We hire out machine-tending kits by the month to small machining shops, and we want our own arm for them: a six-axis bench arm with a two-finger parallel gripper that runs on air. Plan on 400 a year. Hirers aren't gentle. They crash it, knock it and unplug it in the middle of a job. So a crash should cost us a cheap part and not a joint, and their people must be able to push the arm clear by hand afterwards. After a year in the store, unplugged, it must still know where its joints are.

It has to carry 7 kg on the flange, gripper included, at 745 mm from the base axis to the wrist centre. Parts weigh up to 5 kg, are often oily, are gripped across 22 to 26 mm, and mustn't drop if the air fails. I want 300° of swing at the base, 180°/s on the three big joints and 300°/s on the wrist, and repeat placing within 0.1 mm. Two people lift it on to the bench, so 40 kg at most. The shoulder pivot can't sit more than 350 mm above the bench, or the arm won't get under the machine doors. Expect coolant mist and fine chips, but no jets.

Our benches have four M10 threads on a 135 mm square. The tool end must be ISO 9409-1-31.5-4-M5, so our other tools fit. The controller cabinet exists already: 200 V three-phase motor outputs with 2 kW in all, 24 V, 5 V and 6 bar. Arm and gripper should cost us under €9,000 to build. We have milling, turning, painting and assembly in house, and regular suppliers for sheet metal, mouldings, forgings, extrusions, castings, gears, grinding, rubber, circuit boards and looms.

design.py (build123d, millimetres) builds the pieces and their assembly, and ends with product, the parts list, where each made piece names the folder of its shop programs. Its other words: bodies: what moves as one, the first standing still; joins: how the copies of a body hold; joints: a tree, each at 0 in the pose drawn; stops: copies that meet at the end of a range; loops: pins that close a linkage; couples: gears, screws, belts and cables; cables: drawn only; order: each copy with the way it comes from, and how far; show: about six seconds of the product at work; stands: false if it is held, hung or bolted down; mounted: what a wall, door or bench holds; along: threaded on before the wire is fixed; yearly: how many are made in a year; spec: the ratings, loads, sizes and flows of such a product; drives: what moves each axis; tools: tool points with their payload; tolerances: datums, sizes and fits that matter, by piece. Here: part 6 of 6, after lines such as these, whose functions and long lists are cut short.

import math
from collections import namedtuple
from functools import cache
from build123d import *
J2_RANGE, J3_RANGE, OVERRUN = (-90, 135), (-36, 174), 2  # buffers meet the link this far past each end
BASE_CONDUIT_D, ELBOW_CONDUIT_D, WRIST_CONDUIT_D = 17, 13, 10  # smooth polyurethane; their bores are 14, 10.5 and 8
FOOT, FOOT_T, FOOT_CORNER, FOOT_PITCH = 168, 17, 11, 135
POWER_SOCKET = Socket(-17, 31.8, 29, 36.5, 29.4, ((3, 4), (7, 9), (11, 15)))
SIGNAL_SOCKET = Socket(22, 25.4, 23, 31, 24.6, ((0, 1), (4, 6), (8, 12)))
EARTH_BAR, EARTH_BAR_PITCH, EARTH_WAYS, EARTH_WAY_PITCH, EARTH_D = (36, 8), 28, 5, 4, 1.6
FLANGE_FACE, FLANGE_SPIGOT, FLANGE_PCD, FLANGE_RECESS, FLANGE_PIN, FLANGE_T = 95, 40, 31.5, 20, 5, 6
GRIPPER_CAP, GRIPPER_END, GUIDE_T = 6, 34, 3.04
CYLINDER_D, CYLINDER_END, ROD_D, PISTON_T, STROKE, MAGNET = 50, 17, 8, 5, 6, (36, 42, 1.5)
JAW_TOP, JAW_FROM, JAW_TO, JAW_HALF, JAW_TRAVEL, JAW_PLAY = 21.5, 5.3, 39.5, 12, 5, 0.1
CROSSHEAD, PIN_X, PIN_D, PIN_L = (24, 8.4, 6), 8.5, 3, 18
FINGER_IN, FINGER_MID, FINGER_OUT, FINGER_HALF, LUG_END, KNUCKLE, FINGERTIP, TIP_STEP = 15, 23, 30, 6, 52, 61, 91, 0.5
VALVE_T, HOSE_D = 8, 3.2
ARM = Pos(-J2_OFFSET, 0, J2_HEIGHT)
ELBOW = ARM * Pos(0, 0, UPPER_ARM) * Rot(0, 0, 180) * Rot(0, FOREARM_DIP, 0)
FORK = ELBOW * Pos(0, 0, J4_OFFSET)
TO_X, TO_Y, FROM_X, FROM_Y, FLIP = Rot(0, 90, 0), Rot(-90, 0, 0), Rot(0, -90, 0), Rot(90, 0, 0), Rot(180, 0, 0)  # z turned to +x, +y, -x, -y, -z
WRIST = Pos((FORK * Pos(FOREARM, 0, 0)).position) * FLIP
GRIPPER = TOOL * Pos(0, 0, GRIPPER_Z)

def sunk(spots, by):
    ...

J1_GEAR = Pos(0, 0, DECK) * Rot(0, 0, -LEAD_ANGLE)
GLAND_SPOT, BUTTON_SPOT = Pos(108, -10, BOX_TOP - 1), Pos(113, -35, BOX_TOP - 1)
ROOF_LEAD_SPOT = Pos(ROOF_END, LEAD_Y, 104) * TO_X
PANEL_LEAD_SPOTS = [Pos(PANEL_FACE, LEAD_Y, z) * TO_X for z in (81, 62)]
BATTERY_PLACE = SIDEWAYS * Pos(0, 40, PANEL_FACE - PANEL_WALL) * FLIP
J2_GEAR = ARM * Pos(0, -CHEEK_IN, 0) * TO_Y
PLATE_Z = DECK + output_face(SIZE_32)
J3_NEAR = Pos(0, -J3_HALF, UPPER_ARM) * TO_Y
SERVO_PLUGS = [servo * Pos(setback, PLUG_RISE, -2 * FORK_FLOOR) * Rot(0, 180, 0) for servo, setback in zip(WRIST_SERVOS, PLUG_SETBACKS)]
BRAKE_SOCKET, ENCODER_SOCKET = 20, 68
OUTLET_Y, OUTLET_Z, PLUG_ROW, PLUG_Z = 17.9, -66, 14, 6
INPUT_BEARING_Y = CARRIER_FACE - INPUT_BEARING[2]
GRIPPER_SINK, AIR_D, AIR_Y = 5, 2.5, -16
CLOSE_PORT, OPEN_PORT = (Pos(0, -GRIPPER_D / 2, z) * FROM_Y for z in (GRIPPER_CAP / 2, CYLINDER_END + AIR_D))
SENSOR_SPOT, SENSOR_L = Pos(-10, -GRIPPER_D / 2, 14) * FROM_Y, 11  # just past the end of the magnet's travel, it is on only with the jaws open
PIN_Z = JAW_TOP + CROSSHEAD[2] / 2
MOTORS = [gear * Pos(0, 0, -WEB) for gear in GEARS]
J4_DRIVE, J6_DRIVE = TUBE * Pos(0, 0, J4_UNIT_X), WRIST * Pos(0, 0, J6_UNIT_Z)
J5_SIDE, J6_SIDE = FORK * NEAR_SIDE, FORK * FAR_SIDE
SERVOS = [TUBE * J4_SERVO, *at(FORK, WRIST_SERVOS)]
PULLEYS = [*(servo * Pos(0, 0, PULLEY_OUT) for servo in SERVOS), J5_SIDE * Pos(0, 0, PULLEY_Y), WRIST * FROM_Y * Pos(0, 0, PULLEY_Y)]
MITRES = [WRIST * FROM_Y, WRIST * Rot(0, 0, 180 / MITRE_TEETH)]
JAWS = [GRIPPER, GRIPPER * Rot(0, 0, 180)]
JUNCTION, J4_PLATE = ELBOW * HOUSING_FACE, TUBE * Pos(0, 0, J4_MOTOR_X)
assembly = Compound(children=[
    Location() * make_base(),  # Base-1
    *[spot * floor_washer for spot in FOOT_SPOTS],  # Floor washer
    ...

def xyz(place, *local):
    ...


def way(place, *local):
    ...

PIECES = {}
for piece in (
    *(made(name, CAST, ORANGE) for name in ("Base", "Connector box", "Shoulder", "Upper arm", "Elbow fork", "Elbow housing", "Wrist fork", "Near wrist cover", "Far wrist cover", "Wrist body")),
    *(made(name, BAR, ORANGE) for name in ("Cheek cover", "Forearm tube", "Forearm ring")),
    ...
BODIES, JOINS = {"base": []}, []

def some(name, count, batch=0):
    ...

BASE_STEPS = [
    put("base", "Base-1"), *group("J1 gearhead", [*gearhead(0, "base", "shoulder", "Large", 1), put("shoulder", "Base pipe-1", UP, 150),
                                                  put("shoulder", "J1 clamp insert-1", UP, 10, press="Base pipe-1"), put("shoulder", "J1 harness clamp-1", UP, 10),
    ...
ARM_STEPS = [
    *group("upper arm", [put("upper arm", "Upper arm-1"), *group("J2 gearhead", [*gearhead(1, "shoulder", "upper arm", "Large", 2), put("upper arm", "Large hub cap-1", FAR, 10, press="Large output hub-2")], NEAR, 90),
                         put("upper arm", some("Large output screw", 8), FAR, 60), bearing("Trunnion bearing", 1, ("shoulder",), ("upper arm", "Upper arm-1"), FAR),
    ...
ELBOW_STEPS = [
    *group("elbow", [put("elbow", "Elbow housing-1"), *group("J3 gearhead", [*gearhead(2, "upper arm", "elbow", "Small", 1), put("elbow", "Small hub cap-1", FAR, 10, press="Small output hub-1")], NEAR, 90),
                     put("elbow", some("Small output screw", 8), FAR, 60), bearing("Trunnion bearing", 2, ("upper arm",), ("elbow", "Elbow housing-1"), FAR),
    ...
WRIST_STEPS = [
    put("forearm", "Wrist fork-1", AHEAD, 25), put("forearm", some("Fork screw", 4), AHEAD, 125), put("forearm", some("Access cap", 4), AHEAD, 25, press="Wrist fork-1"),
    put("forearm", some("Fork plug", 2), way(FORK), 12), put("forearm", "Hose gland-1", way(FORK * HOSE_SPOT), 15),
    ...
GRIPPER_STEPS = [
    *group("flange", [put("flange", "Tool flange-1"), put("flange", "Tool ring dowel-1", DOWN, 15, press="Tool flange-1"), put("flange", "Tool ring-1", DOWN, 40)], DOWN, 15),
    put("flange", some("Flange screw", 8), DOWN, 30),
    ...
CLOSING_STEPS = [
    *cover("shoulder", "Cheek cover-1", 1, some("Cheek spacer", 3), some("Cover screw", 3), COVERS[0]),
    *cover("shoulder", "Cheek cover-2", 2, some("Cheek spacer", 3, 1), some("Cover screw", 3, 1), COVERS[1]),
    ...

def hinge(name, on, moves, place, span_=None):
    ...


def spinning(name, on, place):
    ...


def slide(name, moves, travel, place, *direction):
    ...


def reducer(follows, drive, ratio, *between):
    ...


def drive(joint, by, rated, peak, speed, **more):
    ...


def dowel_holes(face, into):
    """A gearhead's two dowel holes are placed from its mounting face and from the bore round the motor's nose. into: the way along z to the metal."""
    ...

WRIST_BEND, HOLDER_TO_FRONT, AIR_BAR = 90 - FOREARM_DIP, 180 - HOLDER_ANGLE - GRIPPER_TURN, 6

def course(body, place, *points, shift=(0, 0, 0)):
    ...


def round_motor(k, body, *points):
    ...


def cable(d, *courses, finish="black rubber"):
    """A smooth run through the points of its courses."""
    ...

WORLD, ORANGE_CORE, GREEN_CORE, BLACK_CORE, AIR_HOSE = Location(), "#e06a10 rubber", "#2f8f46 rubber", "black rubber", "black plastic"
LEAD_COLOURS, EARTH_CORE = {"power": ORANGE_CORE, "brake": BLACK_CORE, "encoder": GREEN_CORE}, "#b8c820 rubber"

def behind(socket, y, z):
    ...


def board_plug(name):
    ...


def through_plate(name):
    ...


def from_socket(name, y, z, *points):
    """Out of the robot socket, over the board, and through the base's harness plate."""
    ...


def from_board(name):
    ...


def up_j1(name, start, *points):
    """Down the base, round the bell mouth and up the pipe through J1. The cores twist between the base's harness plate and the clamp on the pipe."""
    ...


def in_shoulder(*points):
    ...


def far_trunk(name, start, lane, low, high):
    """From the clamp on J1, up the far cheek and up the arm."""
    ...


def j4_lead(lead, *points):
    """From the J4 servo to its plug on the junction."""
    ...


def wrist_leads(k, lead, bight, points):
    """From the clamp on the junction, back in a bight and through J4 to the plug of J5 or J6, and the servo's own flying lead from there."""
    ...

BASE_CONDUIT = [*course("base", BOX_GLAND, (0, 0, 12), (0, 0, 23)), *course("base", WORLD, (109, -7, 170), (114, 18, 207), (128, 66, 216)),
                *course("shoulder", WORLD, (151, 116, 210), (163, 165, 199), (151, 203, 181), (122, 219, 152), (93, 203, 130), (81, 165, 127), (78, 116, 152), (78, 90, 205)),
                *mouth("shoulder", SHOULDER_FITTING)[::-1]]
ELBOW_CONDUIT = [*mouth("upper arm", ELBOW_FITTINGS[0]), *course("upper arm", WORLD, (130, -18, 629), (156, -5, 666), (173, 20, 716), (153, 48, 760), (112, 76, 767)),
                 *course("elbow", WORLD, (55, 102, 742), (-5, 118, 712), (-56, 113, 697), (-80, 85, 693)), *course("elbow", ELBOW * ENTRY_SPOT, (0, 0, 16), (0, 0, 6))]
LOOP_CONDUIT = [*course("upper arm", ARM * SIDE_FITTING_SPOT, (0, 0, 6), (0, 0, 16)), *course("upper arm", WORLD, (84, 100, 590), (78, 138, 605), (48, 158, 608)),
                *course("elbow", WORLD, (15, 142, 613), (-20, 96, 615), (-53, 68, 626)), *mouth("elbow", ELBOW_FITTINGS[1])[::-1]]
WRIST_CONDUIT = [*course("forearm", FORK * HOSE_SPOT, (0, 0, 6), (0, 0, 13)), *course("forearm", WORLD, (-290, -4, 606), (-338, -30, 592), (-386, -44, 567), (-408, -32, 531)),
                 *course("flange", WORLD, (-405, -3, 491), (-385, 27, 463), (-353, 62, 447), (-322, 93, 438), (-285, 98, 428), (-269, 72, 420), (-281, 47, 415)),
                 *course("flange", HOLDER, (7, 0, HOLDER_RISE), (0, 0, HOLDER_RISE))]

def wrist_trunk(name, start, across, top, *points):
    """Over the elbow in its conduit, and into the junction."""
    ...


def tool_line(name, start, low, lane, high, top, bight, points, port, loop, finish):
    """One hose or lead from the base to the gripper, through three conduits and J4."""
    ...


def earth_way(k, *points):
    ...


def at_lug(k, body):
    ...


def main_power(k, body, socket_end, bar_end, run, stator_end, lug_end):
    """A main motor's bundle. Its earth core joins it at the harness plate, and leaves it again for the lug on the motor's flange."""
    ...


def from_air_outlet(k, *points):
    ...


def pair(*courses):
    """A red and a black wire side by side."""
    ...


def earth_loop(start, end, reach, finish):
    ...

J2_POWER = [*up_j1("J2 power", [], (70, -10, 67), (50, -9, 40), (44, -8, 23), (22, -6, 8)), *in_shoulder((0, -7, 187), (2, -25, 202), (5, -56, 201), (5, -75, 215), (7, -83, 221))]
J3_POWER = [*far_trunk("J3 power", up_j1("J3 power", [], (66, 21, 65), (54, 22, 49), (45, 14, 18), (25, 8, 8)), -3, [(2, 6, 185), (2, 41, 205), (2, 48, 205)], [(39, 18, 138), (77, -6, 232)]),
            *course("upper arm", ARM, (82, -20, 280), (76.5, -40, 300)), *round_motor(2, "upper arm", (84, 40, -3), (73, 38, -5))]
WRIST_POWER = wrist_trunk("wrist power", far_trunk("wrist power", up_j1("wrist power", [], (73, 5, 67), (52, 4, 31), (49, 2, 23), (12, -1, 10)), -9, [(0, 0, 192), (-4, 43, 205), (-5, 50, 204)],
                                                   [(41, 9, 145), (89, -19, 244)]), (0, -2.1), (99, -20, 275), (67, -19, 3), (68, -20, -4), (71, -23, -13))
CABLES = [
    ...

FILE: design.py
    cable(3, from_board("J1 brake"), round_motor(0, "base", (55, 23, -51), (37, BRAKE_SOCKET, -49))),
    cable(4, from_board("J1 encoder"), course("base", WORLD, (72, 26, 68), (50, 23, 57)), round_motor(0, "base", (50, 70, -36), (37, ENCODER_SOCKET, -55)), finish=GREEN_CORE),
    *main_power(1, "shoulder", from_socket("J2 power", -2, 4, (116, -14, 73), (104, -11, 70)), earth_way(1, (107, 8, 79), (104, 2, 75), (100, -3, 72)), J2_POWER,
                [(80, 80, -29)], [(64, 69, -26), (54, 69, -17)]),
    cable(3, up_j1("J2 brake", from_board("J2 brake"), (70, -12, 33), (38, -12, 17), (22, -8, 13)), in_shoulder((4, -5, 198), (13, -20, 206), (12, -56, 201), (12, -75, 215), (12, -90, 238)),
          round_motor(1, "shoulder", (65, 53, -41), (64, 47, -43), (37, BRAKE_SOCKET, -49))),
    cable(4, up_j1("J2 encoder", from_board("J2 encoder"), (73, -18, 68), (50, -17, 34), (44, -17, 24), (11, -11, 8)), in_shoulder((-4, -4, 191), (-4, -30, 205), (-4, -56, 201), (-4, -75, 215), (-4, -90, 238)),
          round_motor(1, "shoulder", (61, 87, -35), (37, ENCODER_SOCKET, -55)), finish=GREEN_CORE),
    *main_power(2, "upper arm", from_socket("J3 power", 8, 9, (120, -1, 74), (97, 18, 69)), earth_way(3, (110, 26, 86), (95, 20, 70)), J3_POWER,
                [(50, 22, -18), (48, 20, -25), (43, 32, -45)], [(53, 51, -11), (51, 59, -12)]),
    cable(3, far_trunk("J3 brake", up_j1("J3 brake", from_board("J3 brake"), (69, -4, 33), (45, -3, 22), (16, -1, 15)), 7, [(7, -1, 202), (6, 41, 206), (7, 54, 206)], [(43, 3, 145), (77, -12, 224)]),
          course("upper arm", ARM, (82.5, -26, 280), (80.5, -42, 300)), round_motor(2, "upper arm", (96, 40, 4), (82, 36, -1), (50, 17, -18), (48, 15, -25), (44, 16, -43), (37, 19, -49))),
    cable(4, far_trunk("J3 encoder", up_j1("J3 encoder", from_board("J3 encoder"), (73, 12, 68), (52, 10, 36), (48, 8, 25), (15, 2, 13)), 2.5, [(6, 3, 195), (8, 39, 203), (7, 49, 201)], [(37, 25, 128), (79, -2, 240)]),
          course("upper arm", ARM, (82, -13, 280), (73, -38, 300)), round_motor(2, "upper arm", (87, 43, -5), (84, 39, -9), (49, 37, -24), (46, 45, -31), (46, 52, -38), (37, 67, -54.5)), finish=GREEN_CORE),
    cable(5, from_socket("wrist power", 5, 3, (114, -4, 73), (99, 4, 70)), WRIST_POWER, finish=ORANGE_CORE),
    cable(EARTH_D, earth_way(2, (108, 17, 80), (104, 13, 75)), through_plate("wrist power"), WRIST_POWER, finish=EARTH_CORE),
    cable(4, wrist_trunk("wrist encoders", far_trunk("wrist encoders", up_j1("wrist encoders", from_board("wrist encoders"), (72, -3, 68), (49, 7, 40), (42, 11, 24), (16, 12, 10)), -15,
                                                    [(-4, 5, 194), (-11, 41, 205), (-12, 48, 205)], [(34, 15, 142), (83, -10, 232)]), (1.4, 2.2), (99, -17, 278), (70, -17, -27), (77, -15, -29), (84, -14, -29)), finish=GREEN_CORE),
    cable(3, wrist_trunk("wrist brakes", far_trunk("wrist brakes", up_j1("wrist brakes", from_board("wrist brakes"), (71, 12, 33), (43, 6, 12), (10, 3, 9), (0, 3, 16)), -19.5,
                                                  [(-6, 1, 193), (-17, 40, 205), (-18, 49, 206)], [(42, 2, 157), (89, -23, 240)]), (-2.3, 1.8), (98, -24, 276), (58, -19, -7), (61, -17, -14), (83, -10, -27))),
    j4_lead("power", (54, -5, 1), (65, -17, -12), (73, -19, -14)), j4_lead("brake", (67, -16, -17), (86, -20, -18), (94, -21, -18)), j4_lead("encoder", (55, -6, -11), (78, -9, -22), (91, -12, -20)),
    *wrist_leads(0, "power", [(70, 8, -27), (61, 4, -9), (69, 1, 1), (117, -2, -9)], [(210, -2, -3), (224, -8, 11), (232, -14, 13)]),
    *wrist_leads(0, "brake", [(74, 5, -27), (68, 3, -14), (82, -3, -3), (108, -5, -3)], [(212, -5, -2), (226, -18, 8), (236, -24, 9)]),
    *wrist_leads(0, "encoder", [(79, 2, -27), (70, -3, -12), (80, -7, -2), (103, -7, 0)], [(211, -5, 2), (227, -15, 8), (237, -24, 6)]),
    *wrist_leads(1, "power", [(73, 12, -28), (62, 9, -14), (71, 4, 0), (119, 4, -9)], [(239, 8, 16), (245, 12, 14), (253, 29, 17)]),
    *wrist_leads(1, "brake", [(69, 15, -27), (60, 9, -5), (87, 5, 4), (109, 5, 0)], [(210, 5, -2), (234, 11, 20), (245, 17, 19)]),
    *wrist_leads(1, "encoder", [(73, 19, -27), (64, 14, -11), (83, 9, 3), (113, 6, 2)], [(211, 5, 2), (228, 13, 16), (247, 20, 22)]),
    cable(EARTH_D, course("elbow", JUNCTION, (28, -26, 10), (34, -25, 9)), at_lug(3, "elbow"), finish=EARTH_CORE),
    cable(EARTH_D, course("forearm", FORK * SERVO_PLUGS[1], (PLUG_ROW + 7.5, -2.5, 3)), at_lug(4, "forearm"), finish=EARTH_CORE),
    tool_line("close", from_air_outlet(1, (106, -6, 102)), (14, 76, -3), 11.5, [(48, 22, 132), (78, 13, 223)], (83, 16, 273), [(87, -13, 3), (100, -5, 4), (122, 1, 4)], [(213, 2, 5), (225, 3, 23), (228, 3, 32)],
              sunk([CLOSE_PORT], -VALVE_T)[0], [(-19, -43, -11), (-17, -71, -17), (-2, -72, -1)], AIR_HOSE),
    tool_line("open", from_air_outlet(0, (107, -10, 101)), (21, 79, -12), 16, [(47, 27, 125), (85, 13, 227)], (89, 16, 273), [(81, -24, 7), (106, -9, 4), (124, -3, 4)], [(213, -2, 5), (227, -2, 32), (230, -2, 39)],
              sunk([OPEN_PORT], -VALVE_T)[0], [(-15, -64, -11), (-8, -75, -3), (0, -66, 19)], AIR_HOSE),
    tool_line("sensor", [*behind(SIGNAL_SOCKET, -3, 8), *course("base", WORLD, (112, 0, 85), (111, -7, 99))], (46, 84, -17), 20, [(49, 22, 122), (80, 18, 227)], (86, 19, 272), [(86, -12, 6), (91, -7, 5), (122, 0, -1)],
              [(211, 0, 0), (228, -1, 25), (230, 0, 33)], SENSOR_SPOT, [(-17, -56, -8), (-12, -64, 7)], "grey rubber"),
    cable(4, behind(POWER_SOCKET, -6, 10), course("base", WORLD, (120, -28, 76), (112, -31, 74), (92, -26, 62), (93, -8, 49)), board_plug("controller")[::-1]),
    cable(5, behind(SIGNAL_SOCKET, 2, 5), course("base", WORLD, (116, 31, 74), (109, 33, 73), (93, 29, 64), (91, 10, 57)), board_plug("signals")[::-1], finish=GREEN_CORE),
    *pair(course("base", BUTTON_SPOT, (0, 0, -12), (0, 0, -16)), course("base", WORLD, (104, -27, 85), (92, -31, 68), (91, -30, 61)), board_plug("button")[::-1]),
    *pair(course("base", BATTERY_PLACE, (24, -7, 10)), course("base", WORLD, (126, 28, 68), (119, 30, 70), (112, 32, 70), (105, 33, 68), (99, 33, 64)), board_plug("battery")[::-1]),
    cable(3, behind(POWER_SOCKET, 3, 11), earth_way(4, (114, 24, 84), (120, 3, 80))[::-1], finish=EARTH_CORE),
    earth_loop(ROOF_LEAD_SPOT, PANEL_LEAD_SPOTS[0], 22, BLACK_CORE),
    earth_loop(PANEL_LEAD_SPOTS[0], PANEL_LEAD_SPOTS[1], 25, "#e8c414 rubber"),
    cable(BASE_CONDUIT_D, BASE_CONDUIT), cable(ELBOW_CONDUIT_D, ELBOW_CONDUIT), cable(ELBOW_CONDUIT_D, LOOP_CONDUIT), cable(WRIST_CONDUIT_D, WRIST_CONDUIT),
]

product = {
    "name": "Six-axis industrial arm with parallel gripper",
    "yearly": 400,
    "pieces": PIECES,
    "bodies": BODIES,
    "joins": JOINS,
    "joints": [
        hinge("J1", "base", "shoulder", Pos(0, 0, PLATE_Z), [-170, 170]),
        hinge("J2", "shoulder", "upper arm", ARM * FROM_Y, list(J2_RANGE)),
        hinge("J3", "upper arm", "elbow", ELBOW * FROM_Y, list(J3_RANGE)),
        hinge("J4", "elbow", "forearm", J4_DRIVE, [-170, 170]),
        hinge("J5", "forearm", "wrist", J6_SIDE, [WRIST_BEND - 120, WRIST_BEND + 120]),
        # The bare flange turns 360 degrees each way; the conduit allows 180 each way from the front, and less with J5 at an end
        hinge("J6", "wrist", "flange", J6_DRIVE, [HOLDER_TO_FRONT - 180, HOLDER_TO_FRONT + 180]),
        slide("grip", "piston", STROKE, GRIPPER * Pos(0, 0, CYLINDER_END), 0, 0, 1),
        slide("right jaw", "right jaw", JAW_TRAVEL, JAWS[0] * Pos(FINGER_IN, 0, PIN_Z), -1, 0, 0),
        slide("left jaw", "left jaw", JAW_TRAVEL, JAWS[1] * Pos(FINGER_IN, 0, PIN_Z), -1, 0, 0),
        spinning("J1 rotor", "base", MOTORS[0]), spinning("J2 rotor", "shoulder", MOTORS[1] * FLIP), spinning("J3 rotor", "upper arm", MOTORS[2]),
        spinning("J4 input", "elbow", J4_DRIVE), spinning("J4 motor", "elbow", SERVOS[0]),
        spinning("J5 input", "forearm", J5_SIDE * Pos(0, 0, INPUT_BEARING_Y) * FLIP), spinning("J5 motor", "forearm", SERVOS[1] * FLIP),
        spinning("J6 input", "wrist", J6_DRIVE), spinning("J6 cross shaft", "wrist", MITRES[0] * Pos(0, 0, INPUT_BEARING_Y)), spinning("J6 motor", "forearm", SERVOS[2])],
    "loops": [{"between": [body, "piston"], "type": "slot", "at": xyz(place, PIN_X, 0, PIN_Z), "axis": way(place, 0, 1, 0), "along": way(place, JAW_TRAVEL, 0, STROKE)}
              for body, place in zip(("right jaw", "left jaw"), JAWS)],
    "stops": [{"joint": "grip", "at": 0, "between": ["Piston-1", "Gripper cap-1"]}, {"joint": "grip", "at": STROKE, "between": ["Piston-1", "Gripper body-1"]}],
    "couples": [
        reducer("J1 rotor", "J1", -120, "Large wave generator-1", "Large flexspline-1"),
        reducer("J2 rotor", "J2", -120, "Large wave generator-2", "Large flexspline-2"),
        reducer("J3 rotor", "J3", -100, "Small wave generator-1", "Small flexspline-1"),
        reducer("J4 input", "J4", 51, "J4 reducer input-1", "J4 reducer output-1"),
        reducer("J5 input", "J5", -80, "J5 wave generator-1", "J5 flexspline-1"),
        reducer("J6 input", "J6", 51, "J6 reducer input-1", "J6 reducer output-1"),
        {"follows": "J4 motor", "drive": "J4 input", "between": ["Small pulley-1", "Large pulley-1"], "belt": "J4 belt-1"},
        {"follows": "J5 motor", "drive": "J5 input", "between": ["Pulley-1", "Pulley-3"], "belt": "J5 belt-1"},
        {"follows": "J6 cross shaft", "drive": "J6 input", "ratio": -1, "between": ["Mitre gear-1", "Mitre gear-2"]},
        {"follows": "J6 motor", "drive": "J6 cross shaft", "between": ["Pulley-2", "Pulley-4"], "belt": "J6 belt-1"}],  # the motor also turns by J5's angle, which the controller adds
    "drives": [
        drive("J1", ["Stator-1", "Rotor-1"], 178, 459, 225), drive("J2", ["Stator-2", "Rotor-2"], 178, 459, 200), drive("J3", ["Stator-3", "Rotor-3"], 87, 204, 250),
        drive("J4", ["Servo case-1", "Servo rotor-1"], 18, 44, 350), drive("J5", ["Servo case-2", "Servo rotor-2"], 19, 56, 350),
        drive("J6", ["Servo case-3", "Servo rotor-3"], 7, 23, 550, **{"with": "J5"}),
        {"joint": "grip", "by": ["Gripper body-1", "Piston-1"], "rated": 1100, "peak": 1170, "speed": 50, "brake": False}],
    "tools": [{"on": "Gripper body-1", "at": xyz(WRIST, 0, 0, FLANGE_FACE + 80), "payload_kg": 6}],  # 7 kg at the flange with the gripper; 300 N a jaw on rubber pads holds 360 N dry, 175 N oily
    "tolerances": {"Large adapter": dowel_holes(WORLD, 1), "Small adapter": dowel_holes(WORLD, 1),
                   "Base": dowel_holes(J1_GEAR, -1), "Shoulder": dowel_holes(J2_GEAR, -1), "Elbow fork": dowel_holes(J3_NEAR, -1)},
    "cables": CABLES,
    "order": BASE_STEPS + ARM_STEPS + ELBOW_STEPS + WRIST_STEPS + GRIPPER_STEPS + CLOSING_STEPS,
    "show": [{"move": {"J1": -35, "J2": 38, "J3": -8, "J5": 46}, "seconds": 1.3}, {"move": {"grip": STROKE}, "seconds": 0.4},
             {"move": {"J2": 0, "J3": 25, "J5": -25, "J6": 60}, "seconds": 1},
             {"move": {"J1": 140, "J2": 25, "J3": 40, "J4": 90, "J5": 10, "J6": -90}, "seconds": 1.6}, {"move": {"grip": 0}, "seconds": 0.4},
             {"move": {"J1": 0, "J2": 0, "J3": 0, "J4": 0, "J5": 0, "J6": 0}, "seconds": 1.5}],
    "stands": False,
    "mounted": ["Base-1", *some("Floor bolt", 4)],
    "spec": {"grams": 31000, "volts": 200, "watts": 2000,  # the mass is an estimate: 30 kg of arm and 1 kg of gripper
             "mates": [["Tool flange-1", f"PCD {FLANGE_PCD}"], ["Base-1", f"holes {FOOT_PITCH}"]],
             "flows": [{"of": "air", "bar": AIR_BAR, "in": xyz(GRIPPER * port, 0, 0, VALVE_T + 8), "out": xyz(GRIPPER, 0, AIR_Y, z), "open": {"grip": piston}, "bore": 1.5}
                       for port, z, piston in ((CLOSE_PORT, GRIPPER_CAP + 2, STROKE), (OPEN_PORT, CYLINDER_END - 2, 0))],
             "loads": [{"in": "Gripper body-1", "bar": AIR_BAR}],
             "work": [{"drive": "grip", "by": "fluid", "out": "right jaw", "travel": JAW_TRAVEL, "newtons": 300, "rated": 1100}]},
}
